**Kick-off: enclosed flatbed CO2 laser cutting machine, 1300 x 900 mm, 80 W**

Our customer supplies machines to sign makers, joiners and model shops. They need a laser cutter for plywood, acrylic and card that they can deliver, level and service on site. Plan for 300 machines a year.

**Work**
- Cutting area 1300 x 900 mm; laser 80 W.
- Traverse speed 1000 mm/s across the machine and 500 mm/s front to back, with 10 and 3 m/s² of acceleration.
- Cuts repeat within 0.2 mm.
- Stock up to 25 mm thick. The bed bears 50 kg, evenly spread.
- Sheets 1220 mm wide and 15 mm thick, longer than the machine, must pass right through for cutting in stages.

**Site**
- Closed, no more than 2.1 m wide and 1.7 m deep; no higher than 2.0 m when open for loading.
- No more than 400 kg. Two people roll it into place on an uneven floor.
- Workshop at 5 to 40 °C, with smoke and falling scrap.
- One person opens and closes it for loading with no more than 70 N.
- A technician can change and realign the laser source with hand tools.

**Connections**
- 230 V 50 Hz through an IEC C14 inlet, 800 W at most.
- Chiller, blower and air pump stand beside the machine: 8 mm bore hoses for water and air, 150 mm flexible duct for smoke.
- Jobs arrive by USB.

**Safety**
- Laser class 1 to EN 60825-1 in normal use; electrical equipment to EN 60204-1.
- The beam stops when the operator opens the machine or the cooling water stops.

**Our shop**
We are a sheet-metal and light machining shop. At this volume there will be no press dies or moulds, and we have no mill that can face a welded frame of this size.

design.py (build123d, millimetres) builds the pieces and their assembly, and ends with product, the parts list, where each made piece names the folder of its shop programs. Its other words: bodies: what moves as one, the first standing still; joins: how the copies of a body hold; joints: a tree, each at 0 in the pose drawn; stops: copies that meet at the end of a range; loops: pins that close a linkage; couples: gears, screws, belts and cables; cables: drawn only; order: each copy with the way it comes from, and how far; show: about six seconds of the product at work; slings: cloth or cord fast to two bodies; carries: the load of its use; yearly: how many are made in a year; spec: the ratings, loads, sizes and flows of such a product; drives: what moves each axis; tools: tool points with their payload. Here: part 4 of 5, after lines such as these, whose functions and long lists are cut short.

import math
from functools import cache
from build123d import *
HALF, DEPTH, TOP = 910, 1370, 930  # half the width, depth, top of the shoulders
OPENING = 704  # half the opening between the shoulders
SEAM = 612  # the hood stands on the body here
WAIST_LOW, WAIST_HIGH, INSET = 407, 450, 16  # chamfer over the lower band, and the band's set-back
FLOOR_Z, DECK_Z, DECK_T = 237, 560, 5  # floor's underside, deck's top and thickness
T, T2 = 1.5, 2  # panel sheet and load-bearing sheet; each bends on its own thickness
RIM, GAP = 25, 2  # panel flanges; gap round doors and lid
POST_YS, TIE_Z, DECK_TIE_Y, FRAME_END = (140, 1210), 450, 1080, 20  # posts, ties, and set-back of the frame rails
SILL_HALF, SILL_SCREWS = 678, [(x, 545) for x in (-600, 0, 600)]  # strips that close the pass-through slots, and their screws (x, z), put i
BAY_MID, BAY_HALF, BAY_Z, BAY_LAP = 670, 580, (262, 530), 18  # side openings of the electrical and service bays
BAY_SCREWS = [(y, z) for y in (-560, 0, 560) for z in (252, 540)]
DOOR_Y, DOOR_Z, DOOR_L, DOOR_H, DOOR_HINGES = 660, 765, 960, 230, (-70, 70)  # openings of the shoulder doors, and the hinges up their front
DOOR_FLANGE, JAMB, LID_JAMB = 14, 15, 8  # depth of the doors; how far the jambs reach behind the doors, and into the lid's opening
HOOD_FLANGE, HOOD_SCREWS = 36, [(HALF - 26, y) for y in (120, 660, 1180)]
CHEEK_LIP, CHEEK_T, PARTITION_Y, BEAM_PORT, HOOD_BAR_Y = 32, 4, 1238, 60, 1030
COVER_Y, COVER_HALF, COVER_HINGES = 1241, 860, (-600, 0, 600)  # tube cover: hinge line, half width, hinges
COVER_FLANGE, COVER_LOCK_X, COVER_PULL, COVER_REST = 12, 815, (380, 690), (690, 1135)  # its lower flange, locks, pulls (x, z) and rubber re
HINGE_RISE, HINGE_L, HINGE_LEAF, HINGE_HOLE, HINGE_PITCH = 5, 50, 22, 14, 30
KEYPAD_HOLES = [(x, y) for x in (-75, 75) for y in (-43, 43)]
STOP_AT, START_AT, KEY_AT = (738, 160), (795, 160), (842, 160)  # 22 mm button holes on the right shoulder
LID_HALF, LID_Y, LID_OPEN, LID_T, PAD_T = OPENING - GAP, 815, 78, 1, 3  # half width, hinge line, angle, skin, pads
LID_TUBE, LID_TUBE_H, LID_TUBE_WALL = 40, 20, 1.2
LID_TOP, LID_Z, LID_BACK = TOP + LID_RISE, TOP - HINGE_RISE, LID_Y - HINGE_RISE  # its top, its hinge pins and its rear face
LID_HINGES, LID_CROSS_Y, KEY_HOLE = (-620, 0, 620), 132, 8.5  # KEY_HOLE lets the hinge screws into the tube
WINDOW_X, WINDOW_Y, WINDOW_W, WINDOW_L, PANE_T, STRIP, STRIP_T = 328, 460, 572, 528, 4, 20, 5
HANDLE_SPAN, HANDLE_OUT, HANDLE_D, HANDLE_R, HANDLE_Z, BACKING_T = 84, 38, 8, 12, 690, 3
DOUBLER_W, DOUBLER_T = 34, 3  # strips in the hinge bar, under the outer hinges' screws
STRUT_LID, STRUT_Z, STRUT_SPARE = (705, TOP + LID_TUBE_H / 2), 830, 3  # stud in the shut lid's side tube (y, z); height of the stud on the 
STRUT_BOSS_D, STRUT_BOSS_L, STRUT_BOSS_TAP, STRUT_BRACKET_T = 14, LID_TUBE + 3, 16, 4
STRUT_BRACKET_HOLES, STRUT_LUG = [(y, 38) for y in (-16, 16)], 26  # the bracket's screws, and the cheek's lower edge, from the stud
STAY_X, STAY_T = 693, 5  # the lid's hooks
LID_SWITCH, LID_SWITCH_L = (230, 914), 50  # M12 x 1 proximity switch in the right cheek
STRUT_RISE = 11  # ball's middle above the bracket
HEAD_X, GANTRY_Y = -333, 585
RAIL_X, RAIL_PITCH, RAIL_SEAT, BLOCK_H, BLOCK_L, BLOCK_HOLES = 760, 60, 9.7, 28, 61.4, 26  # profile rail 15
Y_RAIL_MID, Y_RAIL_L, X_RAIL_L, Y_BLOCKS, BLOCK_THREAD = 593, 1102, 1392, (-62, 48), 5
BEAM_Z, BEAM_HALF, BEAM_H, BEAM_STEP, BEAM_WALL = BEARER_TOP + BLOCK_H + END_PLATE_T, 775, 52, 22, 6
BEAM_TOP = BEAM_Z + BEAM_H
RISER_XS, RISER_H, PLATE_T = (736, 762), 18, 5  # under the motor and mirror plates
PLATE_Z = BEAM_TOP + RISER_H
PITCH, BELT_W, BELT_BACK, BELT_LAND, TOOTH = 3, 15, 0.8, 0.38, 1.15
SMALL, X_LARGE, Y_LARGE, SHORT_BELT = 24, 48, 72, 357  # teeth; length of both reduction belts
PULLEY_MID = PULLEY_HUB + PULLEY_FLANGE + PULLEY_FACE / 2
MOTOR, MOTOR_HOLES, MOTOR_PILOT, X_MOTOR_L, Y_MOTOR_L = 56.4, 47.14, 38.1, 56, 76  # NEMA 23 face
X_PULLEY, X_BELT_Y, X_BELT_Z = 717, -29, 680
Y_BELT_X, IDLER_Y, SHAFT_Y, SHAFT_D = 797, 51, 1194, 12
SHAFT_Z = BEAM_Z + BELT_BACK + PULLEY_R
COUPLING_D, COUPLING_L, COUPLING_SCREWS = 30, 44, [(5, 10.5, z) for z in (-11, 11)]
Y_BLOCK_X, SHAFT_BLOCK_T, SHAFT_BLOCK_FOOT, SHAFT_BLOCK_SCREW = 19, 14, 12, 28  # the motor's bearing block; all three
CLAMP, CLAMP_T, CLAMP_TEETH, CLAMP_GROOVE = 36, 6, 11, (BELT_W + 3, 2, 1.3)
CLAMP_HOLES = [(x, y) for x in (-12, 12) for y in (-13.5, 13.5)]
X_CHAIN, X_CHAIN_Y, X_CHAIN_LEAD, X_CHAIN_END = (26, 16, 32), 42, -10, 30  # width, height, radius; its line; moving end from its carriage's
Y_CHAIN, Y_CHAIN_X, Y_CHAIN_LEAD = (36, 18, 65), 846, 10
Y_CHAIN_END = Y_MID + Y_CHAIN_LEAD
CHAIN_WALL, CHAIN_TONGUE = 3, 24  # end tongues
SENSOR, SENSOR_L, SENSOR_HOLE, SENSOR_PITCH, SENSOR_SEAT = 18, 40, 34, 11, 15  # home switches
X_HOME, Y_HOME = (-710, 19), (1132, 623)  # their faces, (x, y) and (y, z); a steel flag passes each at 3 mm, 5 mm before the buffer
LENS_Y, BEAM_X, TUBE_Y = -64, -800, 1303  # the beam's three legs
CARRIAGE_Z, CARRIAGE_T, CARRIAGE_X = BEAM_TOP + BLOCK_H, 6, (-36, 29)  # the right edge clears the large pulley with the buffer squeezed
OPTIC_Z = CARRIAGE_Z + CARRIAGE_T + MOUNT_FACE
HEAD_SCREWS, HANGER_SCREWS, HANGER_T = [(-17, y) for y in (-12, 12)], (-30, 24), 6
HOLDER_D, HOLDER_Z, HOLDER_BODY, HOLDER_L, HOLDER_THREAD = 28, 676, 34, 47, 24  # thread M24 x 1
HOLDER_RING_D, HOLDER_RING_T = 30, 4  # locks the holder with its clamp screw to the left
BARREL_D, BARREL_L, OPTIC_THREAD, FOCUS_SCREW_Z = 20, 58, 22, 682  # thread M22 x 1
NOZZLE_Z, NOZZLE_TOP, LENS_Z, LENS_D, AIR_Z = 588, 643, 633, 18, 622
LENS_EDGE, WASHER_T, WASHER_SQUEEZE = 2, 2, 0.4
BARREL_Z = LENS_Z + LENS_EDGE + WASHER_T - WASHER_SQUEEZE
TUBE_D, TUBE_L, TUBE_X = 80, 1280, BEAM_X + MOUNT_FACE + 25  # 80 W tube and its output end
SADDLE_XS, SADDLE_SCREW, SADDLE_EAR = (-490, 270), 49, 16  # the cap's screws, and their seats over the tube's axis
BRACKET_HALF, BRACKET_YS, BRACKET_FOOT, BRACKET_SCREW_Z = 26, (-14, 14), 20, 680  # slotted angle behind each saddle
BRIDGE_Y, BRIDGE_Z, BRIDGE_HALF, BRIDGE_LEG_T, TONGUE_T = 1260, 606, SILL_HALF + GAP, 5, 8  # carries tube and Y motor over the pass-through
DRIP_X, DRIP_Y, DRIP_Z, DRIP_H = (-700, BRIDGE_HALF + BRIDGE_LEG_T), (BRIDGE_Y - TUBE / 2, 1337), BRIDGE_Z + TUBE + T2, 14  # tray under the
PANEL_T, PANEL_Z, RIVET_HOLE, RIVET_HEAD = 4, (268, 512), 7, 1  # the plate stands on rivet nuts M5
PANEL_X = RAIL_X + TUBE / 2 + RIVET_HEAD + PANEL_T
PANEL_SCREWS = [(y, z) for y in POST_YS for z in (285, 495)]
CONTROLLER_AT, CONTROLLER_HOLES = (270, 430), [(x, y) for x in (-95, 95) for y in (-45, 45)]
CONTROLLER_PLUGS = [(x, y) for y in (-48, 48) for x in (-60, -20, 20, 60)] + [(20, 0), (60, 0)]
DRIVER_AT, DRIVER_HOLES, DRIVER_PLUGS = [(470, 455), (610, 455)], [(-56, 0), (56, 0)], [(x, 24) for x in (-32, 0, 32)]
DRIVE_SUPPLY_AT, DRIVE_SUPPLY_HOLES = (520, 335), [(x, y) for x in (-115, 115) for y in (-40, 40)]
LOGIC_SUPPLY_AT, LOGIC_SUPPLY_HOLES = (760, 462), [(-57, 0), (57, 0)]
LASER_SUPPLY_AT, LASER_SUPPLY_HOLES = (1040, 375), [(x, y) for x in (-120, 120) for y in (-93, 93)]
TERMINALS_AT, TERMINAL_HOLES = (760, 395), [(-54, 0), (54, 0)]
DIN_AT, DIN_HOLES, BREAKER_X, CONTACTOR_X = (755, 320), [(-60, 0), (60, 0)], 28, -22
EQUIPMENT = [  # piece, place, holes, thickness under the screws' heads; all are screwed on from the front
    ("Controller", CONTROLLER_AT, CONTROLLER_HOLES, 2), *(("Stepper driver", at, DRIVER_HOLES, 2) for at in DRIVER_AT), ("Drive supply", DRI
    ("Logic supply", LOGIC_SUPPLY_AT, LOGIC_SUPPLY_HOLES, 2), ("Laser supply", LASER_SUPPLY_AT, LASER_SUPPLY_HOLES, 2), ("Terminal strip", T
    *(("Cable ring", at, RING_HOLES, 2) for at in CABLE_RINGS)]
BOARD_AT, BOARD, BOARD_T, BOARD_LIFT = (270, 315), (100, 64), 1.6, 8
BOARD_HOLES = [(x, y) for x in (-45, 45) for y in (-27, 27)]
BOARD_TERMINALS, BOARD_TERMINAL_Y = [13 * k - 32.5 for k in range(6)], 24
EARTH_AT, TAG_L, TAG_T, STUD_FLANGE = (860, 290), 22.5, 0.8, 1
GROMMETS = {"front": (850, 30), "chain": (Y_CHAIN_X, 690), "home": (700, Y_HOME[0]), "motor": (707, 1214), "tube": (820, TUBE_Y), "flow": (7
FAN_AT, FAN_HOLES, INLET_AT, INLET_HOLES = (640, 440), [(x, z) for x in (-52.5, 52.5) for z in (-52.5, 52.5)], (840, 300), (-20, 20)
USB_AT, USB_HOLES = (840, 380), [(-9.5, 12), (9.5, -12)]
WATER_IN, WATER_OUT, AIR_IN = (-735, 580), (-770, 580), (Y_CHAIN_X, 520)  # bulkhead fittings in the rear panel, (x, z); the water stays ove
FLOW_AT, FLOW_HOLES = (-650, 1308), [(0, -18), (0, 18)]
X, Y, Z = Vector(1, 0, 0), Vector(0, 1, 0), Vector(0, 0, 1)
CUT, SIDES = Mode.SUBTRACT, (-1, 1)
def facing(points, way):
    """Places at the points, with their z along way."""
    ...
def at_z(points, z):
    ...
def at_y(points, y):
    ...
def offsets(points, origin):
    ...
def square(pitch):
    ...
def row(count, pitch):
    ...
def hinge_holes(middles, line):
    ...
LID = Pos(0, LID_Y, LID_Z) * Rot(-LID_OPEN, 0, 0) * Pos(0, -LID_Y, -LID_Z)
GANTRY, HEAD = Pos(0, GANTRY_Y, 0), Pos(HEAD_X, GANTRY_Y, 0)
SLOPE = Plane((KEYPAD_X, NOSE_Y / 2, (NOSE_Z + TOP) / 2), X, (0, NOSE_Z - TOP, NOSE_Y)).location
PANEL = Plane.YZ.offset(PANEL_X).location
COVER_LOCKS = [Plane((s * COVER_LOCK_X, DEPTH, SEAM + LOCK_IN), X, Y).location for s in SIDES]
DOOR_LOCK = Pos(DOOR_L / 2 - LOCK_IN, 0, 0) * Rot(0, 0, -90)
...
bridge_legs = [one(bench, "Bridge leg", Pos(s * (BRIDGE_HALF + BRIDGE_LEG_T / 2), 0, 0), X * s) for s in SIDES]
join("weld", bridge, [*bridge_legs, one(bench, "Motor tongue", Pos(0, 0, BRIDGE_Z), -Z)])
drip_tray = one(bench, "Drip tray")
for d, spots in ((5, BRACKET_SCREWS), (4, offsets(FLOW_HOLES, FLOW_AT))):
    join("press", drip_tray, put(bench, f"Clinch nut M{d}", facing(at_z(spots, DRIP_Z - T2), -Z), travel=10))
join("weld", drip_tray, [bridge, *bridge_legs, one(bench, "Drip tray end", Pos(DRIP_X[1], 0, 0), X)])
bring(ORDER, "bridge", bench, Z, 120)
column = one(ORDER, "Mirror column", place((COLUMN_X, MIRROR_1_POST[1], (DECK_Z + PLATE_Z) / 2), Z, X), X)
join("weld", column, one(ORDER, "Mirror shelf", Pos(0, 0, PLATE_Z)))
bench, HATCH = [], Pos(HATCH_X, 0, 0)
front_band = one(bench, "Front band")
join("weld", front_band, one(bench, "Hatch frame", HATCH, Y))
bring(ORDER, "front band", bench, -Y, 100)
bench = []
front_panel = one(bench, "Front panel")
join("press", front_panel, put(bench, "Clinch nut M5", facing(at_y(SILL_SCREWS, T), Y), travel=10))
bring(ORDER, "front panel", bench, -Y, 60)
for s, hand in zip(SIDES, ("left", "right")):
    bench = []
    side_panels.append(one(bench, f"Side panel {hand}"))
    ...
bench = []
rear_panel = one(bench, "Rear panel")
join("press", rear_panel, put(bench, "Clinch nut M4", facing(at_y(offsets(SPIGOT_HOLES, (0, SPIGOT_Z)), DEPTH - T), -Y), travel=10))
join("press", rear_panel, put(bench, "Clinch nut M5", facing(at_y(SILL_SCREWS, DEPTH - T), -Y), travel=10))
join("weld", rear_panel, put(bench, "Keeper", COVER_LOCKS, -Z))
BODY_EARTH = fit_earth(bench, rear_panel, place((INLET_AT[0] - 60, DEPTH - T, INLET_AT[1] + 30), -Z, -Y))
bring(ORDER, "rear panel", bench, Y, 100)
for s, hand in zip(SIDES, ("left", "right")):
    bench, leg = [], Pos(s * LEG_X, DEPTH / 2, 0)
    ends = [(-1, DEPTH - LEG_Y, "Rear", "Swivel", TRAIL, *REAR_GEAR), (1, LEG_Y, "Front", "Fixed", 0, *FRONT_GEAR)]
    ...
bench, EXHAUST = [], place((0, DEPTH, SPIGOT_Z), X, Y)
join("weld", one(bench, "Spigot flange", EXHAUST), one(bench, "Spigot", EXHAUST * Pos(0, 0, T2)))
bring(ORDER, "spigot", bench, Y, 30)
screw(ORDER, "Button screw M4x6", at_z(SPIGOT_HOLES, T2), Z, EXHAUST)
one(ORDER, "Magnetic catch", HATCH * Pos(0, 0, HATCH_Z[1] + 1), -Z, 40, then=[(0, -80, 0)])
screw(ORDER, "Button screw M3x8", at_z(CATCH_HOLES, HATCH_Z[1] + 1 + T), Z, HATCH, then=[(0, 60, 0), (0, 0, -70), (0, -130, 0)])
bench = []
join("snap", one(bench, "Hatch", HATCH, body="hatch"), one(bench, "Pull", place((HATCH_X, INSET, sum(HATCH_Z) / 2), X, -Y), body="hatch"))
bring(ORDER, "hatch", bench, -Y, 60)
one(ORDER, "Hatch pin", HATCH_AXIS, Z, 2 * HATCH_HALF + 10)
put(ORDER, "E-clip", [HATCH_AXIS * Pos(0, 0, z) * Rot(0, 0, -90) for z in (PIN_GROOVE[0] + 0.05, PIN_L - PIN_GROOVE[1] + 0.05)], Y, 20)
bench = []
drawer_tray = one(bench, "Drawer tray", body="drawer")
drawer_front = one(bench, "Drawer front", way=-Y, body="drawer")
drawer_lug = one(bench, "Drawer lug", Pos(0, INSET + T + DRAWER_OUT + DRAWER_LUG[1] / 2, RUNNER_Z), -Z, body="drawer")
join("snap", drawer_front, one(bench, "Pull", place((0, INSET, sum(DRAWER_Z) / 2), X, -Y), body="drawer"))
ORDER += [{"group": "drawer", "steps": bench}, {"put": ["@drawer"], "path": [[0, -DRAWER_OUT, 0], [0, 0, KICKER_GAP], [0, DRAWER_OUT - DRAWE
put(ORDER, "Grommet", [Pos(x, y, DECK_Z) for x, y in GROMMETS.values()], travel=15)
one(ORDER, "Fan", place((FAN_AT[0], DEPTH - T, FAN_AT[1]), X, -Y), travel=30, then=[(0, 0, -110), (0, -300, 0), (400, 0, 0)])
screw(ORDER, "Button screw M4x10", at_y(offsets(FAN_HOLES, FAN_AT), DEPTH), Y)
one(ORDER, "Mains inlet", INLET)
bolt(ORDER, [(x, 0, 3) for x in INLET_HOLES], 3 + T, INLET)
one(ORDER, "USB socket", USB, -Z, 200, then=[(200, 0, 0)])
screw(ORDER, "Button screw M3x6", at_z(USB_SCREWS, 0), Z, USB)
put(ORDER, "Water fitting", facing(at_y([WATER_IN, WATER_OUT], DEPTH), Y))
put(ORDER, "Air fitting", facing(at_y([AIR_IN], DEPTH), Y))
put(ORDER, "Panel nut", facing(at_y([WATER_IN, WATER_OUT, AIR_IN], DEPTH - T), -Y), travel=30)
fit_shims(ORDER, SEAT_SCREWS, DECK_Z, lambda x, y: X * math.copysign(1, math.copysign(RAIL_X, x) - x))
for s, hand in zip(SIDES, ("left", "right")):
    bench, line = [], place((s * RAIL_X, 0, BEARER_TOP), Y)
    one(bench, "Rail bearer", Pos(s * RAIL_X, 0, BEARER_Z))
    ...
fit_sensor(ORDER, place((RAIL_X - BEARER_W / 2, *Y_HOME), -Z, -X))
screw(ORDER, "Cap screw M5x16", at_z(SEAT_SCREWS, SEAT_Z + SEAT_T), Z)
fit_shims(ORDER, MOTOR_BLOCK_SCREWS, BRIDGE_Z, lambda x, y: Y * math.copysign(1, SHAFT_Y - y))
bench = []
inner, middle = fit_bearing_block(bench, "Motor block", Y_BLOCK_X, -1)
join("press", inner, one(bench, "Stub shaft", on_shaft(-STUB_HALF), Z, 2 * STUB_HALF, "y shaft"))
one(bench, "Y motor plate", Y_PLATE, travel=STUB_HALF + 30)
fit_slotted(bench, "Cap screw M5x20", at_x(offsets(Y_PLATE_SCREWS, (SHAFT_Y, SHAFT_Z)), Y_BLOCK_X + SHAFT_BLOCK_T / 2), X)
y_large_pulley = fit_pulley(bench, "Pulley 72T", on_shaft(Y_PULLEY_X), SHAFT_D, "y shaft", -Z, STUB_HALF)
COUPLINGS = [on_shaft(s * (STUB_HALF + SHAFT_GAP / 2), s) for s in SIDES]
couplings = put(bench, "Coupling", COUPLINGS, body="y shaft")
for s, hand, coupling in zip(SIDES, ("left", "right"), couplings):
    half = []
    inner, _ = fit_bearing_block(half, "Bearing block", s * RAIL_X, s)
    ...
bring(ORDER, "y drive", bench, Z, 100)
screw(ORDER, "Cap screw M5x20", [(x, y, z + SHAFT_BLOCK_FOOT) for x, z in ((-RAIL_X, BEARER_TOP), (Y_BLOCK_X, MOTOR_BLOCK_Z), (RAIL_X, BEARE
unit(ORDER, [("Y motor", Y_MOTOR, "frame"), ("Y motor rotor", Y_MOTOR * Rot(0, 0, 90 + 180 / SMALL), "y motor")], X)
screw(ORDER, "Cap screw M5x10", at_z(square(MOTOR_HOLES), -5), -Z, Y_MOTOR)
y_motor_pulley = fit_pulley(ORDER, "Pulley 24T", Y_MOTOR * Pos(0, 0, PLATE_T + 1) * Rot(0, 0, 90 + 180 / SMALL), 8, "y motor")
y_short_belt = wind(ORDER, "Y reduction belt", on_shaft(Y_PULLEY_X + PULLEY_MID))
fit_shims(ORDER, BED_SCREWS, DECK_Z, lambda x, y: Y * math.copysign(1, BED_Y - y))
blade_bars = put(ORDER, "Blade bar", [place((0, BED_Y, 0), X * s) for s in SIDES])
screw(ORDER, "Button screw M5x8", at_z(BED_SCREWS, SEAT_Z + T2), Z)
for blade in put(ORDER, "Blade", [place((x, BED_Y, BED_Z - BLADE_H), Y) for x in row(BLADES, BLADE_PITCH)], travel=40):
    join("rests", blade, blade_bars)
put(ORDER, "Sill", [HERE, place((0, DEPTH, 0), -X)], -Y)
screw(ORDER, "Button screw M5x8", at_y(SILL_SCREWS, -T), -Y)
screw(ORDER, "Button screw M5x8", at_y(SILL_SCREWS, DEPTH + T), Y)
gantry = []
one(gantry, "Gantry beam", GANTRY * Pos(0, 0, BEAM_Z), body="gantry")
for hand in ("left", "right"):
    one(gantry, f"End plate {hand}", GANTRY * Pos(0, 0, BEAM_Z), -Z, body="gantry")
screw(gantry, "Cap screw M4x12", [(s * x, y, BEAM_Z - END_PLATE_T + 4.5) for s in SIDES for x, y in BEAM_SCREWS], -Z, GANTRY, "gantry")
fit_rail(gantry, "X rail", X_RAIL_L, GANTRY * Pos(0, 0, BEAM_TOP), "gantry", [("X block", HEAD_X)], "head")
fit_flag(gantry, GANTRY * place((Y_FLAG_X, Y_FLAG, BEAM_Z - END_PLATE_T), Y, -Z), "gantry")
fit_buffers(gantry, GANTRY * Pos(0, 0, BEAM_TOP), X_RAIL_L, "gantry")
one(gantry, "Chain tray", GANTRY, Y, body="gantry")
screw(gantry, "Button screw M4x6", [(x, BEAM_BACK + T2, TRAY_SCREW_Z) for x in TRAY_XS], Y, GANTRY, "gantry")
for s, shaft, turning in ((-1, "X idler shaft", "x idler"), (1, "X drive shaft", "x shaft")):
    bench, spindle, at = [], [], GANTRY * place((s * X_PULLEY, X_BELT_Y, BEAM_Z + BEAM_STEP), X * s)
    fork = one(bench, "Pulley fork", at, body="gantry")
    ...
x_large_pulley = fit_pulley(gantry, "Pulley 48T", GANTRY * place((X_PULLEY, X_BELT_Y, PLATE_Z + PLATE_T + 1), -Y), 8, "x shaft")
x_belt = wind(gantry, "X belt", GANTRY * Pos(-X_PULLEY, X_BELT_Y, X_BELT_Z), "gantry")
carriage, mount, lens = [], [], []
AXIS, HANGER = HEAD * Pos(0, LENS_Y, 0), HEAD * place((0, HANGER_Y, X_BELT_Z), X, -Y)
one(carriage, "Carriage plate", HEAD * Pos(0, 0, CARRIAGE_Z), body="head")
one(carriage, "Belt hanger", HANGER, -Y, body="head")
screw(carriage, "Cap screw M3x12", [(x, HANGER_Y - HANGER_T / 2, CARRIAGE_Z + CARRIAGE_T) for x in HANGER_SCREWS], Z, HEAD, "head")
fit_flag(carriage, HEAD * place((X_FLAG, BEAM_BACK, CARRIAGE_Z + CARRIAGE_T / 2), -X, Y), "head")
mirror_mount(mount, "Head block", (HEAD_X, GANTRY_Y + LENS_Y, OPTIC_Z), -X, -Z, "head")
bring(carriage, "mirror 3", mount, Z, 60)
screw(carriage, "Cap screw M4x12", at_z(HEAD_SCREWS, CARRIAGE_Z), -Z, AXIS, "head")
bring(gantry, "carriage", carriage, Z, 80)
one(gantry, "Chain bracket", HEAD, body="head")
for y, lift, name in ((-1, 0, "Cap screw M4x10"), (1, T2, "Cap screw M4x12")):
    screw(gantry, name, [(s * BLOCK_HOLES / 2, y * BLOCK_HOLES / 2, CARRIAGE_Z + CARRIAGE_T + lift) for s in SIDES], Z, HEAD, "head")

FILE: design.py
x_clamp = copies("X belt clamp", [HEAD * place((0, HANGER_Y + BELT_BACK + BELT_LAND, X_BELT_Z), X, Y)], "head")[0]
gantry.append({"put": [x_clamp], "path": [[0, 3, 0], [80, 0, 0], [0, 0, 60]]})
screw(gantry, "Cap screw M3x12", at_z(CLAMP_HOLES, HANGER_T), Z, HANGER, "head")
bench = []
one(bench, "Lens holder", AXIS * Pos(0, 0, HOLDER_Z), body="head")
one(bench, "Holder ring", AXIS * Pos(0, 0, CARRIAGE_Z - HOLDER_RING_T), travel=20, body="head")
bring(gantry, "holder", bench, -Z, 60)
one(lens, "Nozzle", AXIS * Pos(0, 0, NOZZLE_Z), body="focus")
one(lens, "Lens", AXIS * Pos(0, 0, LENS_Z), body="focus")
one(lens, "Lens washer", AXIS * Pos(0, 0, LENS_Z + LENS_EDGE), body="focus")
one(lens, "Pointer bracket", AXIS * Pos(0, 0, NOZZLE_TOP), body="focus")
one(lens, "Lens barrel", AXIS * Pos(0, 0, BARREL_Z), body="focus")
RED_DOT = AXIS * Pos(0, 0, NOZZLE_TOP) * POINTER
one(lens, "Pointer", RED_DOT, body="focus")
one(lens, "Pointer nut", RED_DOT * Pos(0, 0, -T - 2.5), -Z, 9, "focus")
ELBOW = AXIS * place((0, -HOLDER_D / 2, AIR_Z), Z, -Y)
one(lens, "Air elbow", ELBOW, body="focus")
bring(gantry, "lens", lens, -Z, 60)
focus_screw = one(gantry, "Adjuster", AXIS * place((-BARREL_R, 0, FOCUS_SCREW_Z), Y, -X), body="head")
bring(ORDER, "gantry", gantry, Z, 120)
screw(ORDER, "Cap screw M4x14", [(*p, BEAM_Z) for s in SIDES for y in Y_BLOCKS for p in offsets(square(BLOCK_HOLES), (s * RAIL_X, y))], Z, GANTRY, "gantry")

# Y belts; the gantry is squared before the couplings are locked.
y_belts, y_clamps = [], []
for s in SIDES:
    y_belts.append(wind(ORDER, "Y belt", place((s * Y_BELT_X, IDLER_Y, SHAFT_Z), Y, X)))
    at = GANTRY * place((s * Y_BELT_X, 0, BEAM_Z + BELT_BACK + BELT_LAND), Y)
    y_clamps += copies("Y belt clamp", [at], "gantry")
    ORDER.append({"put": y_clamps[-1:], "path": [[0, 0, 3], [s * 60, 0, 0]]})
    screw(ORDER, "Cap screw M3x16", at_z(CLAMP_HOLES, CLAMP_T), Z, at, "gantry")
for at in COUPLINGS:
    screw(ORDER, "Cap screw M4x12", COUPLING_SCREWS, X, at, "y shaft")

# X motor on the right of the beam, second mirror on the left, and the drag chains.
put(ORDER, "Plate riser", [GANTRY * Pos(s * sum(RISER_XS) / 2, 0, BEAM_TOP + RISER_H / 2) for s in SIDES], Y, body="gantry")
bench, X_MOTOR = [], GANTRY * Pos(X_PULLEY, X_MOTOR_Y, PLATE_Z)
one(bench, "X motor plate", GANTRY * Pos(0, 0, PLATE_Z), body="gantry")
unit(bench, [("X motor", X_MOTOR, "gantry"), ("X motor rotor", X_MOTOR * Rot(0, 0, 90 + 180 / SMALL), "x motor")], Vector(0, 0, -1))
screw(bench, "Cap screw M5x10", at_z(square(MOTOR_HOLES), -5), -Z, X_MOTOR, "gantry")
x_motor_pulley = fit_pulley(bench, "Pulley 24T", X_MOTOR * Pos(0, 0, PLATE_T + 1) * Rot(0, 0, 90 + 180 / SMALL), 8, "x motor")
bring(ORDER, "x motor", bench, Y, 80)
bench = []
one(bench, "Mirror plate", GANTRY * Pos(0, 0, PLATE_Z), body="gantry")
mirror_stand(bench, "mirror 2", (BEAM_X, GANTRY_Y + LENS_Y, OPTIC_Z), X, Y, (GANTRY * Pos(*MIRROR_2_POST)).position, "gantry")
fit_sensor(bench, GANTRY * place((*X_HOME, PLATE_Z + PLATE_T), -Y), "gantry")
bring(ORDER, "mirror plate", bench, Z, 60)
screw(ORDER, "Cap screw M4x30", [(s * x, 0, PLATE_Z + PLATE_T) for s in SIDES for x in RISER_XS], Z, GANTRY, "gantry")
x_short_belt = wind(ORDER, "X reduction belt", GANTRY * place((X_PULLEY, X_BELT_Y, PLATE_Z + PLATE_T + 1 + PULLEY_MID), Y), "gantry")
x_chain = wind(ORDER, "X drag chain", GANTRY * Pos(X_CHAIN_END, X_CHAIN_Y, BEAM_TOP), "gantry")
bolt(ORDER, at_z(X_CHAIN_SCREWS, BEAM_TOP + CHAIN_WALL), CHAIN_WALL + T2, GANTRY, "gantry")
bolt(ORDER, at_z(X_CHAIN_ARM, X_CHAIN_TOP + T2), CHAIN_WALL + T2, HEAD, "head")
y_chain = wind(ORDER, "Y drag chain", place((Y_CHAIN_X, Y_CHAIN_END, DECK_Z), Y))
screw(ORDER, "Button screw M3x8", at_z(Y_CHAIN_SCREWS, DECK_Z + CHAIN_WALL), Z)
screw(ORDER, "Button screw M3x8", at_z(Y_CHAIN_ARM, PLATE_Z - CHAIN_WALL), -Z, GANTRY, "gantry")

# Tube bay: first mirror, flow switch, saddles and tube.
mirror_stand(ORDER, "mirror 1", (BEAM_X, TUBE_Y, OPTIC_Z), -Y, X, MIRROR_1_POST, "frame")
one(ORDER, "Flow switch", Pos(*FLOW_AT, DRIP_Z))
screw(ORDER, "Button screw M4x10", at_z(offsets(FLOW_HOLES, FLOW_AT), DRIP_Z + 4), Z)
SADDLES, TUBE_AXIS = [Pos(x, TUBE_Y, OPTIC_Z) for x in SADDLE_XS], place((TUBE_X, TUBE_Y, OPTIC_Z), Z, X)
put(ORDER, "Tube bracket", [Pos(x, TUBE_Y, 0) for x in BRACKET_XS])
fit_slotted(ORDER, "Button screw M5x8", at_z(BRACKET_SCREWS, DRIP_Z + T2), Z)
put(ORDER, "Saddle", SADDLES)
fit_slotted(ORDER, "Button screw M5x12", [(x + T2, TUBE_Y + y, BRACKET_SCREW_Z) for x in BRACKET_XS for y in BRACKET_YS], X)
bench = []
laser_tube, *tube_ends = unit(bench, [("Laser tube", TUBE_AXIS, "frame"), ("Tube end", TUBE_AXIS * Rot(0, 0, 180), "frame"), ("Tube end", TUBE_AXIS * place((0, 0, TUBE_L), X, -Z), "frame")], Z)
liners = [wind(bench, "Saddle liner", TUBE_AXIS * Pos(0, 0, x - TUBE_X - SADDLE_T / 2)) for x in SADDLE_XS]
join("glue", laser_tube, liners)
join("press", tube_ends[1], one(bench, "Anode boot", AT["Tube end"][1], -Z, 40))
bring(ORDER, "tube", bench, Z, 100)
for liner, cap in zip(liners, put(ORDER, "Saddle cap", SADDLES)):
    join("clamp", cap, liner)
screw(ORDER, "Cap screw M4x25", [(x, TUBE_Y + s * SADDLE_SCREW, OPTIC_Z + SADDLE_EAR) for x in SADDLE_XS for s in SIDES], Z)

# Electrical plate, wired on the bench, and the covers of both bays.
for post, y in zip(posts[2:], POST_YS):
    join("crimp", post, put(ORDER, "Rivet nut", [PANEL * Pos(u, z, -PANEL_T - RIVET_HEAD) for u, z in PANEL_SCREWS if u == y], travel=20))
bench, PLUGS = [], {"Controller": (CONTROLLER_PLUGS, CONTROLLER_H), "Stepper driver": (DRIVER_PLUGS, DRIVER_H)}
one(bench, "Electrical plate", PANEL)
for name, middle, holes, seat in EQUIPMENT:
    at = PANEL * Pos(*middle)
    case = one(bench, name, at, travel=110)
    screw(bench, "Button screw M4x8" if seat > 2 else "Button screw M4x6", at_z(holes, seat), Z, at)
    if name in PLUGS:
        join("press", case, put(bench, "Plug", [at * Pos(*p) for p in at_z(*PLUGS[name])], travel=20))
PLATE_EARTH = PANEL * Pos(*EARTH_AT) * Rot(0, 0, 90)
one(bench, "Earth tag", PLATE_EARTH)
one(bench, "Spring washer M4", PLATE_EARTH * Pos(0, 0, TAG_T))
screw(bench, "Button screw M4x6", [(0, 0, TAG_T + 0.5)], Z, PLATE_EARTH)
join("snap", "DIN rail-1", [one(bench, name, PANEL * Pos(DIN_AT[0] + x, DIN_AT[1])) for name, x in (("Breaker", BREAKER_X), ("Contactor", CONTACTOR_X))])
put(bench, "Standoff", [PANEL * Pos(*p) for p in offsets(BOARD_HOLES, BOARD_AT)])
one(bench, "Interlock board", PANEL * Pos(*BOARD_AT, BOARD_LIFT))
screw(bench, "Button screw M3x6", at_z(offsets(BOARD_HOLES, BOARD_AT), BOARD_LIFT + BOARD_T), Z, PANEL)
bring(ORDER, "electrics", bench, X, 160)
screw(ORDER, "Button screw M5x16", at_z(PANEL_SCREWS, 0), Z, PANEL)
one(ORDER, "Bay cover", place((0, BAY_MID, 0), -X), X)
bench = []
BAY_EARTH = fit_earth(bench, one(bench, "Bay cover", Pos(0, BAY_MID, 0)), place((HALF - INSET, EARTH_AT[0], 375), -Z, -X))
bring(ORDER, "right bay cover", bench, X, 60)
for s in SIDES:
    screw(ORDER, "Button screw M4x6", [(HALF + T - INSET * (z < WAIST_LOW), y, z) for y, z in BAY_SCREWS], X, place((0, BAY_MID, 0), X * s))

# Hood weldment with keypad and switches.
hood, skins, cheeks, walls = [], [], [], []
DOORS = [place((s * HALF, DOOR_Y, DOOR_Z), Y, X * s) for s in SIDES]
partition = one(hood, "Partition")
for s, hand, door in zip(SIDES, ("left", "right"), DOORS):
    bench = []
    walls.append(one(bench, f"Shoulder wall {hand}"))
    join("weld", walls[-1], [one(bench, "Keeper", door * DOOR_LOCK, -Z), *put(bench, "Door jamb", [door, door * Rot(0, 0, 180)], -Z)])
    skins.append(one(bench, f"Shoulder {hand}", way=X * -s, travel=60))
    rib = one(bench, "Shoulder rib", place((0, STRUT_Y, 0), X * s), -X, 220)
    join("weld", skins[-1], one(bench, "Cover jamb", Pos(s * (COVER_HALF + GAP / 2), 0, 0), X * -s))
    cheeks.append(one(bench, "Cheek", Pos(s * (OPENING + CHEEK_T / 2) - CHEEK_T / 2, 0, 0), X * -s))
    join("weld", skins[-1], [walls[-1], cheeks[-1]])
    join("weld", rib, [skins[-1], walls[-1], cheeks[-1]])
    join("weld", cheeks[-1], one(bench, "Lid jamb", Pos(s * (OPENING - LID_JAMB / 2), 0, 0), X * -s))
    bring(hood, f"{hand} shoulder", bench, X * s, 260)
top_panel = one(hood, "Top panel")
join("weld", partition, [*skins, *walls, *cheeks, top_panel])
join("weld", top_panel, skins + cheeks)
join("weld", one(hood, "Hood bar", Pos(-OPENING, HOOD_BAR_Y, TOP - T - LID_TUBE_H / 2), -Z), [top_panel, *cheeks])
HOOD_EARTH = fit_earth(hood, partition, place((RAIL_X, PARTITION_Y, 730), -Z, Y))
WALL_EARTH = fit_earth(hood, walls[1], place((HALF - T, 110, 690), Y, -X))
unit(hood, [("Keypad", SLOPE, "frame"), ("Display", SLOPE, "frame")], turned_by(SLOPE, Z))
screw(hood, "Button screw M3x6", at_z(KEYPAD_HOLES, -T), -Z, SLOPE, then=[(0, 80, -100), (-60, 0, 0), (0, 0, -200)])
for name, spot in (("Stop button", STOP_AT), ("Start button", START_AT), ("Key switch", KEY_AT)):
    one(hood, name, Pos(*spot, TOP))
    one(hood, "Contact block", Pos(*spot, TOP), -Z)
LID_SENSOR = place((OPENING, *LID_SWITCH), Y, X)  # screwed in or out to set its gap
one(hood, "Lid switch", LID_SENSOR, Z, 10)
one(hood, "Panel nut", LID_SENSOR * Pos(0, 0, CHEEK_T), Z, LID_SWITCH_L)

# Shoulder doors and tube cover, each on its hinges and with one or two cam locks; then the hood is lowered over the mechanics and screwed down.
FLAPS = {  # piece, its place, hinges, locks
    **{f"{hand} door": ("Side door", door, [door * place((1 - DOOR_L / 2, y, HINGE_RISE), Y) for y in DOOR_HINGES], {f"{hand} door lock": door * DOOR_LOCK}) for hand, door in zip(("left", "right"), DOORS)},
    "tube cover": ("Tube cover", HERE, [place((x, COVER_Y, TOP + HINGE_RISE), -X) for x in COVER_HINGES], dict(zip(("left cover lock", "right cover lock"), COVER_LOCKS))),
}
FLAP_EARTHS = {"right door": place((HALF - T, 290, 700), -Y, -X), "tube cover": place((RAIL_X - 60, COVER_Y + 34, TOP - T), X, -Z)}
for body, (name, at, hinges, locks) in FLAPS.items():
    bench = []
    flap = one(bench, name, at, body=body)
    if body in FLAP_EARTHS:
        FLAP_EARTHS[body] = fit_earth(bench, flap, FLAP_EARTHS[body], body)
    for hinge in hinges:
        fit_hinge(bench, hinge, hinge, body)
        screw(bench, "Button screw M4x6", at_z(hinge_holes([0], -HINGE_HOLE), -HINGE_RISE - T), -Z, hinge, body)
    for lock, spot in locks.items():
        fit_lock(bench, spot, body, lock)
    if name == "Tube cover":
        join("snap", flap, put(bench, "Pull", [place((s * COVER_PULL[0], DEPTH, COVER_PULL[1]), -X, Y) for s in SIDES], body=body))
    bring(hood, body, bench, turned_by(spot, Z), 200)
    for hinge in hinges:
        screw(hood, "Button screw M4x6", at_z(hinge_holes([0], HINGE_HOLE), -HINGE_RISE - T), -Z, hinge)
    for lock, spot in locks.items():
        fit_cam(hood, spot, lock)
cover_rests = put(hood, "Cover rest", facing([(s * COVER_REST[0], COVER_REST[1], TOP) for s in SIDES], -Z), -Z, 20)  # the cover folds right back on them
join("glue", top_panel, cover_rests)
bring(ORDER, "hood", hood, Z, 400)
screw(ORDER, "Cap screw M5x8", [(s * x, y, SEAM + T) for s in SIDES for x, y in HOOD_SCREWS], Z)

# Lid: skin on a tube frame, handle, hinges and gas springs; the windows go in last.
lid, tubes = [], {}
lid_skin = one(lid, "Lid skin", LID, body="lid")
for name, (start, end), gap in zip(("Lid stile", "Lid slope", "Lid side"), zip(LID_FRAME, LID_FRAME[1:]), (0, 0.5, 0)):
    way = (Vector(0, *end) - Vector(0, *start)).normalized()
    tubes[name] = [LID * place(Vector(s * (LID_INNER + LID_TUBE / 2), *start) + way * gap, way, X.cross(way)) for s in SIDES]
BAR_Z = TOP + LID_TUBE_H / 2
frame_tubes = [copy for name in ("Lid slope", "Lid side", "Lid stile") for copy in put(lid, name, tubes[name], Y, body="lid")]
frame_tubes.append(one(lid, "Lid edge bar", LID * place((-LID_INNER - LID_TUBE, LID_T + LID_TUBE_H / 2, SEAM + PAD_T + LID_TUBE / 2), X, -Y), -Z, body="lid"))
frame_tubes.append(one(lid, "Lid cross bar", LID * Pos(-LID_INNER, LID_CROSS_Y, BAR_Z), -Z, body="lid"))
bench = []
frame_tubes.append(one(bench, "Lid hinge bar", LID * Pos(-LID_INNER, LID_BACK - LID_TUBE / 2, BAR_Z), body="lid"))
for s in SIDES:
    join("weld", frame_tubes[-1], one(bench, "Hinge doubler", LID * Pos(s * LID_HINGES[-1], LID_BACK - LID_TUBE / 2, TOP + LID_TUBE_WALL), X * s, 100, "lid"))
bring(lid, "hinge bar", bench, turned_by(LID, -Z), 60)
frame_tubes.append(one(lid, "Lid centre bar", LID * place((0, LID_CROSS_Y + LID_TUBE / 2, BAR_Z), Y), -Z, body="lid"))
join("weld", lid_skin, frame_tubes)
for bar, others in (("Lid cross bar-1", ["Lid side-1", "Lid side-2", "Lid centre bar-1"]), ("Lid hinge bar-1", ["Lid side-1", "Lid side-2", "Lid centre bar-1"]), ("Lid edge bar-1", ["Lid stile-1", "Lid stile-2"])):
    join("weld", bar, others)
for k, s in enumerate(SIDES, 1):
    stay = one(lid, "Lid stay", LID * Pos(s * (STAY_X + STAY_T / 2) - STAY_T / 2, 0, 0), -Z, body="lid")
    boss = one(lid, "Strut boss", LID * place((s * (LID_INNER + LID_TUBE), *STRUT_LID), Y, X * -s), -Z, body="lid")
    join("weld", f"Lid side-{k}", [stay, boss, f"Lid slope-{k}"])
join("weld", "Lid side-2", one(lid, "Lid flag", LID * Pos(LID_INNER + LID_TUBE - BACKING_T, 0, 0), -Z, body="lid"))
join("weld", one(lid, "Handle plate", LID * place((0, LID_T, HANDLE_Z), -X, Y), body="lid"), [lid_skin, "Lid edge bar-1"])
one(lid, "Handle", LID * place((0, 0, HANDLE_Z), X, -Y), body="lid")
screw(lid, "Button screw M4x12", [(s * HANDLE_SPAN / 2, LID_T + BACKING_T, HANDLE_Z) for s in SIDES], Y, LID, "lid")
join("glue", "Lid edge bar-1", put(lid, "Lid pad", [LID * Pos(s * (SILL_HALF - 20), LID_T + LID_TUBE_H / 2, SEAM) for s in SIDES], -Z, body="lid"))
for x in LID_HINGES:
    fit_hinge(lid, place((x, LID_Y, LID_Z), -X, -Y), LID * place((x, LID_Y, LID_Z), -X, -Z), "lid")
for name, middles, seat in (("Button screw M4x6", LID_HINGES[1:2], 0), ("Button screw M4x10", LID_HINGES[::2], DOUBLER_T)):
    put(lid, name, [LID * Pos(*p) for p in at_z(hinge_holes(middles, LID_Y - HINGE_HOLE), TOP + LID_TUBE_WALL + seat)], travel=40, body="lid")
bring(ORDER, "lid", lid, -Y, 100)
screw(ORDER, "Button screw M4x6", at_y(hinge_holes(LID_HINGES, LID_Z - HINGE_HOLE), LID_Y + HINGE_RISE + T), Y)
STRUTS = {}  # each spring's axes at its lower ball: x along it, z toward the middle

for s, hand in zip(SIDES, ("left", "right")):
    bench, pin = [], place((s * OPENING, *STOP_PIN), Y, X * -s)
    join("press", one(bench, "Stop pin", pin), one(bench, "Stop sleeve", pin, travel=20))
    bring(ORDER, f"{hand} stop pin", bench, X * -s, 40)
    screw(ORDER, "Button screw M8x16", [(s * (OPENING + CHEEK_T), *STOP_PIN)], X * s, then=[(0, 0, -60), (-s * 100, 0, 0)])
    bracket = place((s * OPENING, STRUT_Y, STRUT_Z), Y * -s, X * -s)
    one(ORDER, "Strut bracket", bracket, travel=20)
    screw(ORDER, "Button screw M6x8", at_z(STRUT_BRACKET_HOLES, STRUT_BRACKET_T), Z, bracket)
    low, high = Vector(s * STRUT_X, STRUT_Y, STRUT_Z), Vector(s * STRUT_TOP.X, STRUT_TOP.Y, STRUT_TOP.Z)
    way = (high - low).normalized()
    STRUTS[hand] = at = place(low, way, way.cross(X * -s).cross(way))
    studs = [place(ball + X * s * STRUT_RISE, Y, X * -s) for ball in (low, high)]
    unit(ORDER, [("Strut tube stud", studs[0], "frame"), ("Strut tube", at * Pos(0, 0, -STRUT_RISE), f"{hand} strut"), ("Strut rod", at * Pos(-STRUT_SPARE, 0, -STRUT_RISE), f"{hand} strut rod"),
                 ("Strut rod stud", studs[1], "lid")], X * -s, 40)
    one(ORDER, "Nyloc nut M6", bracket * place((0, 0, 0), X, -Z), Z, 15, then=[(0, 0, -30), (-s * 100, 0, 0)])
for s in SIDES:
    pane = LID * Pos(s * WINDOW_X, WINDOW_Y, LID_TOP - LID_T - PANE_T)
    one(ORDER, "Window", pane, -Z, body="lid")
    put(ORDER, "Window strip long", [pane * Pos(0, e * (WINDOW_L + STRIP) / 2, -STRIP_T) for e in SIDES], -Z, body="lid")
    put(ORDER, "Window strip short", [pane * place((e * (WINDOW_W + STRIP) / 2, 0, -STRIP_T), Y) for e in SIDES], -Z, body="lid")
screw(ORDER, "Button screw M4x10", at_z(WINDOW_SCREWS, LID_TOP), Z, LID, "lid")


# ---------------------------------------------------------------- cables and hoses

def cable(d, finish, *way):
    """Through the corners of way, each rounded to a little over three diameters; a body's name holds for the points after it."""
    body, points = "frame", []
    for item in way:
        if isinstance(item, str):
            body = item
        else:
            points.append((body, Vector(*item[:3]), item[3] if len(item) > 3 else 3.2 * d))
    through = [(*points[0][:2], points[1][1] - points[0][1])]
    for (_, before, _), (body, here, radius), (_, after, _) in zip(points, points[1:], points[2:]):
        a, b = (here - before).normalized(), (after - here).normalized()
        run = radius * math.tan(math.radians(a.get_angle(b)) / 2)
        through += [(body, here - a * run, a), (body, here + b * run, b)]
    through.append((*points[-1][:2], points[-1][1] - points[-2][1]))
    through = [p for p, q in zip(through, [None, *through]) if q is None or (p[1] - q[1]).length > 0.5]
    return {"d": d, "finish": finish, "through": [[body, [round(v, 2) for v in p], [round(v, 4) + 0 for v in t.normalized()]] for body, p, t in through]}


def terminal(middle, spot, high):
    """A point on the electrical plate's equipment."""
    return PANEL_X + high, middle[0] + spot[0], middle[1] + spot[1]


def drop(end, lane):
    """The last two points of a cable that comes down on a terminal from its lane in front of the plate."""
    return (lane, *end[1:]), end


def link(d, finish, a, b, lane):
    return cable(d, finish, *drop(a, lane)[::-1], *drop(b, lane))


def lead(tag):
    """From a ring terminal's barrel, straight out."""
    return [tuple((tag * Pos(x, 0, 2.5)).position) for x in (TAG_L, TAG_L + 20)]


def earth_wire(*way):
    return cable(3, "#7fae2b plastic", *way)


def y_chain_way(shift):
    """Up through the deck and round the Y chain, to its moving end."""
    x, (_, high, r) = Y_CHAIN_X + shift, Y_CHAIN
    low, top = DECK_Z + high / 2, DECK_Z + high / 2 + 2 * r
    return (x, GROMMETS["chain"][1], low), (x, Y_CHAIN_END, low), (x, Y_CHAIN_BEND - r, low, r), (x, Y_CHAIN_BEND - r, top, r), "gantry", (x, GANTRY_Y + Y_CHAIN_LEAD, top)


def x_chain_way(shift, across):
    """From the Y chain along the tray and round the X chain, to its moving end."""
    y, (_, high, r) = GANTRY_Y + X_CHAIN_Y + across, X_CHAIN
    low, top = BEAM_TOP + high / 2, BEAM_TOP + high / 2 + 2 * r
    return (Y_CHAIN_X + shift, y, CHAIN_Z), (X_PULLEY, y, low), (X_CHAIN_END, y, low), (X_CHAIN_BEND - r, y, low, r), (X_CHAIN_BEND - r, y, top, r), "head", (HEAD_X + X_CHAIN_LEAD, y, top)


CHAIN_Z, HOLE_Y = PLATE_Z - Y_CHAIN[1] / 2, GROMMETS["chain"][1]
LANE_POINTER, LANE_HOME, LANE_AIR, LANE_MOTOR = -9.5, -5.5, 0, 7  # side by side in the Y chain
LOGIC_IN, TO_BOARD, TO_LASER, TO_Y_DRIVER, TO_KEYPAD, X_HOME_IN, Y_HOME_IN, TO_X_DRIVER, GUARDS_IN, JOB_IN = (terminal(CONTROLLER_AT, p, CONTROLLER_H + PLUG_OUT) for p in CONTROLLER_PLUGS)
(X_STEP, X_POWER, X_PHASES), (Y_STEP, Y_POWER, Y_PHASES) = ([terminal(at, p, DRIVER_H + PLUG_OUT) for p in DRIVER_PLUGS] for at in DRIVER_AT)
BOARD_24V, BOARD_LID, BOARD_FLOW, BOARD_GUARDS, BOARD_LOOP, BOARD_POINTER = (terminal(BOARD_AT, (x, BOARD_TERMINAL_Y), BOARD_LIFT + BOARD_T) for x in BOARD_TERMINALS)
STRIP_POLES = [terminal(TERMINALS_AT, (x, 0), SUPPLY_STEP) for x in row(8, 12)]
DRIVE_POLES, LOGIC_POLES = [terminal(DRIVE_SUPPLY_AT, (100, y), SUPPLY_STEP) for y in row(3, 28)], [terminal(LOGIC_SUPPLY_AT, (42, y), SUPPLY_STEP) for y in row(4, 16)]
BREAKER_IN, BREAKER_OUT = (terminal(DIN_AT, (BREAKER_X, y), 50) for y in (-31, 31))
(LOAD_LOGIC, LOAD_DRIVES, LOAD_LASER), (CONTACTOR_COIL, CONTACTOR_24V, CONTACTOR_IN) = ([terminal(DIN_AT, (CONTACTOR_X + x, y), 50) for x in row(3, 14)] for y in (-31, 31))
LASER_MAINS, LASER_CONTROL, LASER_LOOP = (terminal(LASER_SUPPLY_AT, (-140, y), 60) for y in (-55, 20, 45))
LASER_HV, LASER_RETURN = (terminal(LASER_SUPPLY_AT, (140, 60), high) for high in (34, 62))
FRONT_X, FRONT_Y = GROMMETS["front"]
BUTTON_LOW, NOZZLE_Y = TOP - SWITCH_DEEP, GANTRY_Y + LENS_Y
ANODE, CATHODE = ((x, TUBE_Y + ELECTRODE, OPTIC_Z) for x in (TUBE_X + TUBE_L - 4, TUBE_X + 4))
WATER_OUTLET, WATER_INLET = ((TUBE_X + z, TUBE_Y, OPTIC_Z + s * (TUBE_D / 2 + 20)) for z, s in zip(WATER_PORTS, (1, -1)))
FLOW_IN, FLOW_OUT = ((FLOW_AT[0] + s * FLOW_HALF, FLOW_AT[1], DRIP_Z + FLOW_Z) for s in (1, -1))
HOSE_Y, HOSE_Z = BRIDGE_Y - 4, DRIP_Z + 6.5  # the supply hose lies in the tray, ahead of the saddles
FITTING_Y, ROUND_POST, TOE = DEPTH - BULKHEAD_IN, POST_YS[1] + 50, GANTRY_Y + X_HOME[1] - SENSOR_L

# The runs are tied in bundles, to the cable rings, the bridge and the chains' ends, and each hose is tied behind its barb; the ties are left out
# Each earth wire has a ring terminal of its own; those that meet at a stud are drawn in one
CABLES = [
    # mains and earth
    cable(7, "black rubber", (INLET_AT[0], DEPTH - INLET_IN, INLET_AT[1]), (INLET_AT[0], 1320, INLET_AT[1]), (866, 1240, 254), (866, 850, 254), *drop(BREAKER_IN, 866)),
    earth_wire((INLET_AT[0] - 10, DEPTH - INLET_IN, INLET_AT[1] - 12), (INLET_AT[0] - 10, 1325, INLET_AT[1] - 12), *lead(BODY_EARTH)[::-1]),
    earth_wire(*lead(BODY_EARTH), (820, 1250, 256), (820, 878, 256), (820, 878, 332), *lead(PLATE_EARTH)[::-1]),
    earth_wire(*lead(PLATE_EARTH), (800, 880, 350), (800, LASER_MAINS[1], 350)),
    earth_wire(*lead(PLATE_EARTH), (830, 845, 345), (865, 835, 345), *lead(BAY_EARTH)[::-1]),
    earth_wire(*lead(BODY_EARTH), (722, 1300, 290), (722, 1267, 400), (722, 1267, 630), *lead(HOOD_EARTH)[::-1]),
    earth_wire(*lead(HOOD_EARTH), (790, 1256, 665), (800, 1256, 800), (850, 1290, 850), "tube cover", (790, 1275, 900), *lead(FLAP_EARTHS["tube cover"])[::-1]),
    earth_wire(*lead(WALL_EARTH), (878, 170, 700), (878, 190, 770), "right door", (878, 230, 720), *lead(FLAP_EARTHS["right door"])[::-1]),
    link(5, "black rubber", BREAKER_OUT, STRIP_POLES[7], 862),
    link(5, "black rubber", STRIP_POLES[5], LOGIC_POLES[0], 830),
    link(5, "black rubber", STRIP_POLES[3], CONTACTOR_IN, 862),
    link(5, "black rubber", LOAD_DRIVES, DRIVE_POLES[0], 862),
    cable(5, "black rubber", *drop(LOAD_LASER, 878)[::-1], (878, 830, LASER_MAINS[2]), (LASER_MAINS[0], 870, LASER_MAINS[2]), LASER_MAINS),
    # stop circuit
    link(4, "red plastic", LOGIC_POLES[1], CONTACTOR_24V, 852),
    cable(3, "red plastic", *drop(LOGIC_POLES[2], 880)[::-1], (880, 700, 520), (FRONT_X + 7, 120, 520), (FRONT_X + 7, FRONT_Y - 4, 520), (FRONT_X + 7, FRONT_Y - 4, 800), (STOP_AT[0], STOP_AT[1] - 12, 850),
          (STOP_AT[0], STOP_AT[1] - 12, BUTTON_LOW)),
    *(cable(3, "red plastic", (a[0], a[1] + y, BUTTON_LOW), (a[0], a[1] + y, BUTTON_LOW - 14), (b[0], b[1] + y, BUTTON_LOW - 14), (b[0], b[1] + y, BUTTON_LOW)) for a, b, y in ((STOP_AT, KEY_AT, 12), (KEY_AT, START_AT, 0))),
    cable(4, "red plastic", (START_AT[0], START_AT[1] - 12, BUTTON_LOW), (START_AT[0], START_AT[1] - 12, 850), (FRONT_X + 7, FRONT_Y + 4, 800), (FRONT_X + 7, FRONT_Y + 4, 512), (874, 120, 512), (874, 680, 512),
          *drop(CONTACTOR_COIL, 874)),
    # low-voltage rails and signals
    link(4, "red plastic", DRIVE_POLES[1], X_POWER, 846),
    link(4, "red plastic", DRIVE_POLES[2], Y_POWER, 840),
    cable(4, "red plastic", *drop(LOAD_LOGIC, 852)[::-1], (852, 690, LOAD_LOGIC[2]), (852, 660, 410), (852, 260, 410), *drop(LOGIC_IN, 852)),
    link(4, "grey plastic", TO_BOARD, BOARD_24V, 838),
    link(4, "yellow plastic", BOARD_GUARDS, GUARDS_IN, 842),
    link(4, "grey plastic", TO_X_DRIVER, X_STEP, 840),
    link(4, "grey plastic", TO_Y_DRIVER, Y_STEP, 858),
    cable(4, "grey plastic", *drop(TO_LASER, 868)[::-1], (868, 830, LASER_CONTROL[2]), (LASER_CONTROL[0], 870, LASER_CONTROL[2]), LASER_CONTROL),
    cable(3, "yellow plastic", *drop(BOARD_LOOP, 834)[::-1], (834, 400, 403), (834, 660, 403), (LASER_LOOP[0], 700, LASER_LOOP[2]), LASER_LOOP),
    cable(5, "grey plastic", tuple((SLOPE * Pos(35, -15, -25)).position), tuple((SLOPE * Pos(35, -15, -50)).position), (FRONT_X - 6, FRONT_Y - 3, 780), (FRONT_X - 6, FRONT_Y - 3, TO_KEYPAD[2]), *drop(TO_KEYPAD, FRONT_X - 6)),
    cable(3, "black rubber", (FAN_AT[0] + 60, DEPTH - 14, FAN_AT[1] + 30), (800, DEPTH - 14, FAN_AT[1] + 30), (826, 1260, 505), (826, 860, 505), *drop(LOGIC_POLES[3], 826)),
    cable(4, "grey plastic", (USB_AT[0], DEPTH - USB_IN, USB_AT[1]), (USB_AT[0], 1325, USB_AT[1]), (886, 1280, 476), (886, 400, 476), *drop(JOB_IN, 886)),  # jobs from the computer
    # switches
    cable(3, "black rubber", (OPENING + LID_SWITCH_L, *LID_SWITCH), (775, *LID_SWITCH), (775, LID_SWITCH[0], 835), (FRONT_X - 3, 90, 800), (FRONT_X - 3, FRONT_Y + 7, 770),
          (FRONT_X - 3, FRONT_Y + 7, 360), *drop(BOARD_LID, FRONT_X - 3)),
    cable(3, "black rubber", (*FLOW_AT, DRIP_Z + FLOW_Z + 13), (*FLOW_AT, 699), (DRIP_X[0] - 12, BRIDGE_Y + 8, 699), (DRIP_X[0] - 12, BRIDGE_Y + 8, 622), (*GROMMETS["flow"], 622), (*GROMMETS["flow"], 484),
          (884, BRIDGE_Y, 484), (884, 420, 484), *drop(BOARD_FLOW, 884)),
    cable(3, "black rubber", (Y_FLAG_X, Y_HOME[0], Y_HOME[1] - SENSOR_L), (Y_FLAG_X, Y_HOME[0], 572), (*GROMMETS["home"], 572), (*GROMMETS["home"], 505), (GROMMETS["home"][0], ROUND_POST - 15, 505),
          (862, ROUND_POST - 15, 505), (862, 360, 505), *drop(Y_HOME_IN, 862)),
    cable(3, "black rubber", *drop(X_HOME_IN, Y_CHAIN_X + LANE_HOME)[::-1], (Y_CHAIN_X + LANE_HOME, 320, 528), (Y_CHAIN_X + LANE_HOME, HOLE_Y, 528), *y_chain_way(LANE_HOME), (Y_CHAIN_X + LANE_HOME, GANTRY_Y + 28, CHAIN_Z),
          (BEAM_HALF + 9, GANTRY_Y + 28, CHAIN_Z), (BEAM_HALF + 9, GANTRY_Y + 2, 690), (BEAM_HALF + 9, GANTRY_Y + 2, 668), (-BEAM_HALF - 9, GANTRY_Y, 668), (-BEAM_HALF - 9, GANTRY_Y, 722),
          (-750, TOE - 15, 722), (X_HOME[0], TOE - 15, 722), (X_HOME[0], TOE, 722)),
    # motors and pointer
    cable(6, "black rubber", *drop(X_PHASES, Y_CHAIN_X + LANE_MOTOR)[::-1], (Y_CHAIN_X + LANE_MOTOR, HOLE_Y, X_PHASES[2]), *y_chain_way(LANE_MOTOR), (Y_CHAIN_X + LANE_MOTOR, GANTRY_Y + X_MOTOR_Y, CHAIN_Z),
          (810, GANTRY_Y + X_MOTOR_Y, CHAIN_Z), (762, GANTRY_Y + X_MOTOR_Y, 662), (X_PULLEY + MOTOR / 2, GANTRY_Y + X_MOTOR_Y, 662)),
    cable(6, "black rubber", *drop(Y_PHASES, 872)[::-1], (872, 720, 494), (872, ROUND_POST + 20, 494), (GROMMETS["motor"][0], ROUND_POST + 20, 494), (*GROMMETS["motor"], 494), (*GROMMETS["motor"], 620),
          (650, PARTITION_Y - 5, 620), (150, PARTITION_Y - 5, 620), (150, SHAFT_Y + 20, SHAFT_Z + Y_MOTOR_RISE), (Y_BLOCK_X - SHAFT_BLOCK_T / 2 + Y_MOTOR_L, SHAFT_Y + 20, SHAFT_Z + Y_MOTOR_RISE)),
    cable(3, "red plastic", *drop(BOARD_POINTER, 828)[::-1], (828, 390, 407), (Y_CHAIN_X + LANE_POINTER, HOLE_Y, 407), *y_chain_way(LANE_POINTER), *x_chain_way(LANE_POINTER, -4),
          (HEAD_X + 50, GANTRY_Y + X_CHAIN_Y - 4, X_CHAIN_TOP - 8), (HEAD_X + 56, NOZZLE_Y + 10, 750), "focus", tuple((RED_DOT * Pos(0, 0, 45)).position), tuple((RED_DOT * Pos(0, 0, 20)).position)),
    # laser tube: high voltage and return
    cable(7, "red plastic", LASER_HV, (LASER_HV[0], TUBE_Y + 3, LASER_HV[2]), (LASER_HV[0], TUBE_Y + 3, 700), (600, TUBE_Y + 52, OPTIC_Z), (ANODE[0], TUBE_Y + 52, OPTIC_Z), ANODE),
    cable(3, "black rubber", LASER_RETURN, (LASER_RETURN[0], 1240, LASER_RETURN[2]), (826, TUBE_Y - 4, 460), (826, TUBE_Y - 4, 640), (700, TUBE_Y + 42, 675), (CATHODE[0] + 60, TUBE_Y + 42, 675),
          (CATHODE[0], TUBE_Y + 44, OPTIC_Z), CATHODE),
    # cooling water: in low at the anode, out high at the output end, and back through the flow switch; air to the nozzle
    cable(11, "clear", (WATER_IN[0], FITTING_Y, WATER_IN[1]), (WATER_IN[0], HOSE_Y, WATER_IN[1]), (WATER_IN[0], HOSE_Y, HOSE_Z), (WATER_INLET[0] - 90, HOSE_Y, HOSE_Z), (*WATER_INLET[:2], HOSE_Z), WATER_INLET),
    cable(11, "clear", WATER_OUTLET, (*WATER_OUTLET[:2], 855), (FLOW_IN[0] + 85, HOSE_Y - 6, 855), (FLOW_IN[0] + 85, HOSE_Y - 6, FLOW_IN[2]), (FLOW_IN[0] + 40, *FLOW_IN[1:]), FLOW_IN),
    cable(11, "clear", FLOW_OUT, (WATER_OUT[0], *FLOW_OUT[1:]), (WATER_OUT[0], FLOW_OUT[1], WATER_OUT[1]), (WATER_OUT[0], FITTING_Y, WATER_OUT[1])),
    cable(6, "#e8b9b0 plastic", (AIR_IN[0], FITTING_Y, AIR_IN[1]), (AIR_IN[0], HOLE_Y, AIR_IN[1]), *y_chain_way(LANE_AIR), *x_chain_way(LANE_AIR, 2), (HEAD_X + 62, GANTRY_Y + X_CHAIN_Y + 2, X_CHAIN_TOP - 8),
          (HEAD_X + 62, NOZZLE_Y - 42, X_CHAIN_TOP + 8), (HEAD_X, NOZZLE_Y - 34, 715), "focus", (HEAD_X, NOZZLE_Y - 27, 675), (HEAD_X, NOZZLE_Y - 27, AIR_Z + 21)),
]

if __name__ == "__main__":
    assembly = Compound(children=[
        AT["Floor"][0] * make_floor(),  # Floor-1
        *[spot * make_leg_tie() for spot in AT["Leg tie"]],  # Leg tie
        *[spot * make_post() for spot in AT["Post"]],  # Post
        *[spot * make_frame_tie() for spot in AT["Frame tie"]],  # Frame tie
        *[spot * make_frame_rail() for spot in AT["Frame rail"]],  # Frame rail
        AT["Duct"][0] * make_duct(),  # Duct-1
        *[spot * make_drawer_runner() for spot in AT["Drawer runner"]],  # Drawer runner
        AT["Drawer stop"][0] * make_drawer_stop(),  # Drawer stop-1
        *[spot * make_funnel_side() for spot in AT["Funnel side"]],  # Funnel side
        *[spot * make_funnel_end() for spot in AT["Funnel end"]],  # Funnel end
        AT["Bed bar"][0] * make_bed_bar(),  # Bed bar-1
        AT["Deck"][0] * make_deck(),  # Deck-1
        AT["Bridge"][0] * make_bridge(),  # Bridge-1
        *[spot * make_bridge_leg() for spot in AT["Bridge leg"]],  # Bridge leg
        AT["Motor tongue"][0] * make_motor_tongue(),  # Motor tongue-1
        AT["Drip tray"][0] * make_drip_tray(),  # Drip tray-1
        AT["Drip tray end"][0] * make_drip_tray_end(),  # Drip tray end-1
        AT["Mirror column"][0] * make_mirror_column(),  # Mirror column-1
        AT["Mirror shelf"][0] * make_mirror_shelf(),  # Mirror shelf-1
        AT["Front band"][0] * make_front_band(),  # Front band-1
        AT["Hatch frame"][0] * make_hatch_frame(),  # Hatch frame-1
        AT["Front panel"][0] * make_front_panel(),  # Front panel-1
        AT["Side panel left"][0] * make_side_panel_left(),  # Side panel left-1
        *[spot * make_bay_sill() for spot in AT["Bay sill"]],  # Bay sill
        AT["Side panel right"][0] * make_side_panel_right(),  # Side panel right-1
        AT["Rear panel"][0] * make_rear_panel(),  # Rear panel-1
        *[spot * make_keeper() for spot in AT["Keeper"]],  # Keeper
        *[spot * make_leg_shell() for spot in AT["Leg shell"]],  # Leg shell
        *[spot * make_leg_plate() for spot in AT["Leg plate"]],  # Leg plate
        *[spot * make_rear_castor_plate() for spot in AT["Rear castor plate"]],  # Rear castor plate
        *[spot * make_front_castor_plate() for spot in AT["Front castor plate"]],  # Front castor plate
        AT["Spigot flange"][0] * make_spigot_flange(),  # Spigot flange-1
        AT["Spigot"][0] * make_spigot(),  # Spigot-1
        AT["Hatch"][0] * make_hatch(),  # Hatch-1
        AT["Hatch pin"][0] * make_hatch_pin(),  # Hatch pin-1
        AT["Drawer tray"][0] * make_drawer_tray(),  # Drawer tray-1
        AT["Drawer front"][0] * make_drawer_front(),  # Drawer front-1
        AT["Drawer lug"][0] * make_drawer_lug(),  # Drawer lug-1
        *[spot * make_shim() for spot in AT["Shim"]],  # Shim
        *[spot * make_rail_bearer() for spot in AT["Rail bearer"]],  # Rail bearer
        *[spot * make_rail_seat() for spot in AT["Rail seat"]],  # Rail seat
        *[spot * make_end_stop() for spot in AT["End stop"]],  # End stop
        *[spot * make_buffer() for spot in AT["Buffer"]],  # Buffer
        *[spot * make_idler_plate() for spot in AT["Idler plate"]],  # Idler plate
        AT["Motor block"][0] * make_motor_block(),  # Motor block-1
        *[spot * make_bearing_block() for spot in AT["Bearing block"]],  # Bearing block
        AT["Stub shaft"][0] * make_stub_shaft(),  # Stub shaft-1
        AT["Y motor plate"][0] * make_y_motor_plate(),  # Y motor plate-1
        *[spot * make_cross_shaft() for spot in AT["Cross shaft"]],  # Cross shaft
        *[spot * make_blade_bar() for spot in AT["Blade bar"]],  # Blade bar
        *[spot * make_blade() for spot in AT["Blade"]],  # Blade
        *[spot * make_sill() for spot in AT["Sill"]],  # Sill
        AT["Gantry beam"][0] * make_gantry_beam(),  # Gantry beam-1
        AT["End plate left"][0] * make_end_plate_left(),  # End plate left-1
        AT["End plate right"][0] * make_end_plate_right(),  # End plate right-1
        *[spot * make_home_flag() for spot in AT["Home flag"]],  # Home flag
        AT["Chain tray"][0] * make_chain_tray(),  # Chain tray-1
        *[spot * make_pulley_fork() for spot in AT["Pulley fork"]],  # Pulley fork
        AT["X idler shaft"][0] * make_x_idler_shaft(),  # X idler shaft-1
        AT["X drive shaft"][0] * make_x_drive_shaft(),  # X drive shaft-1
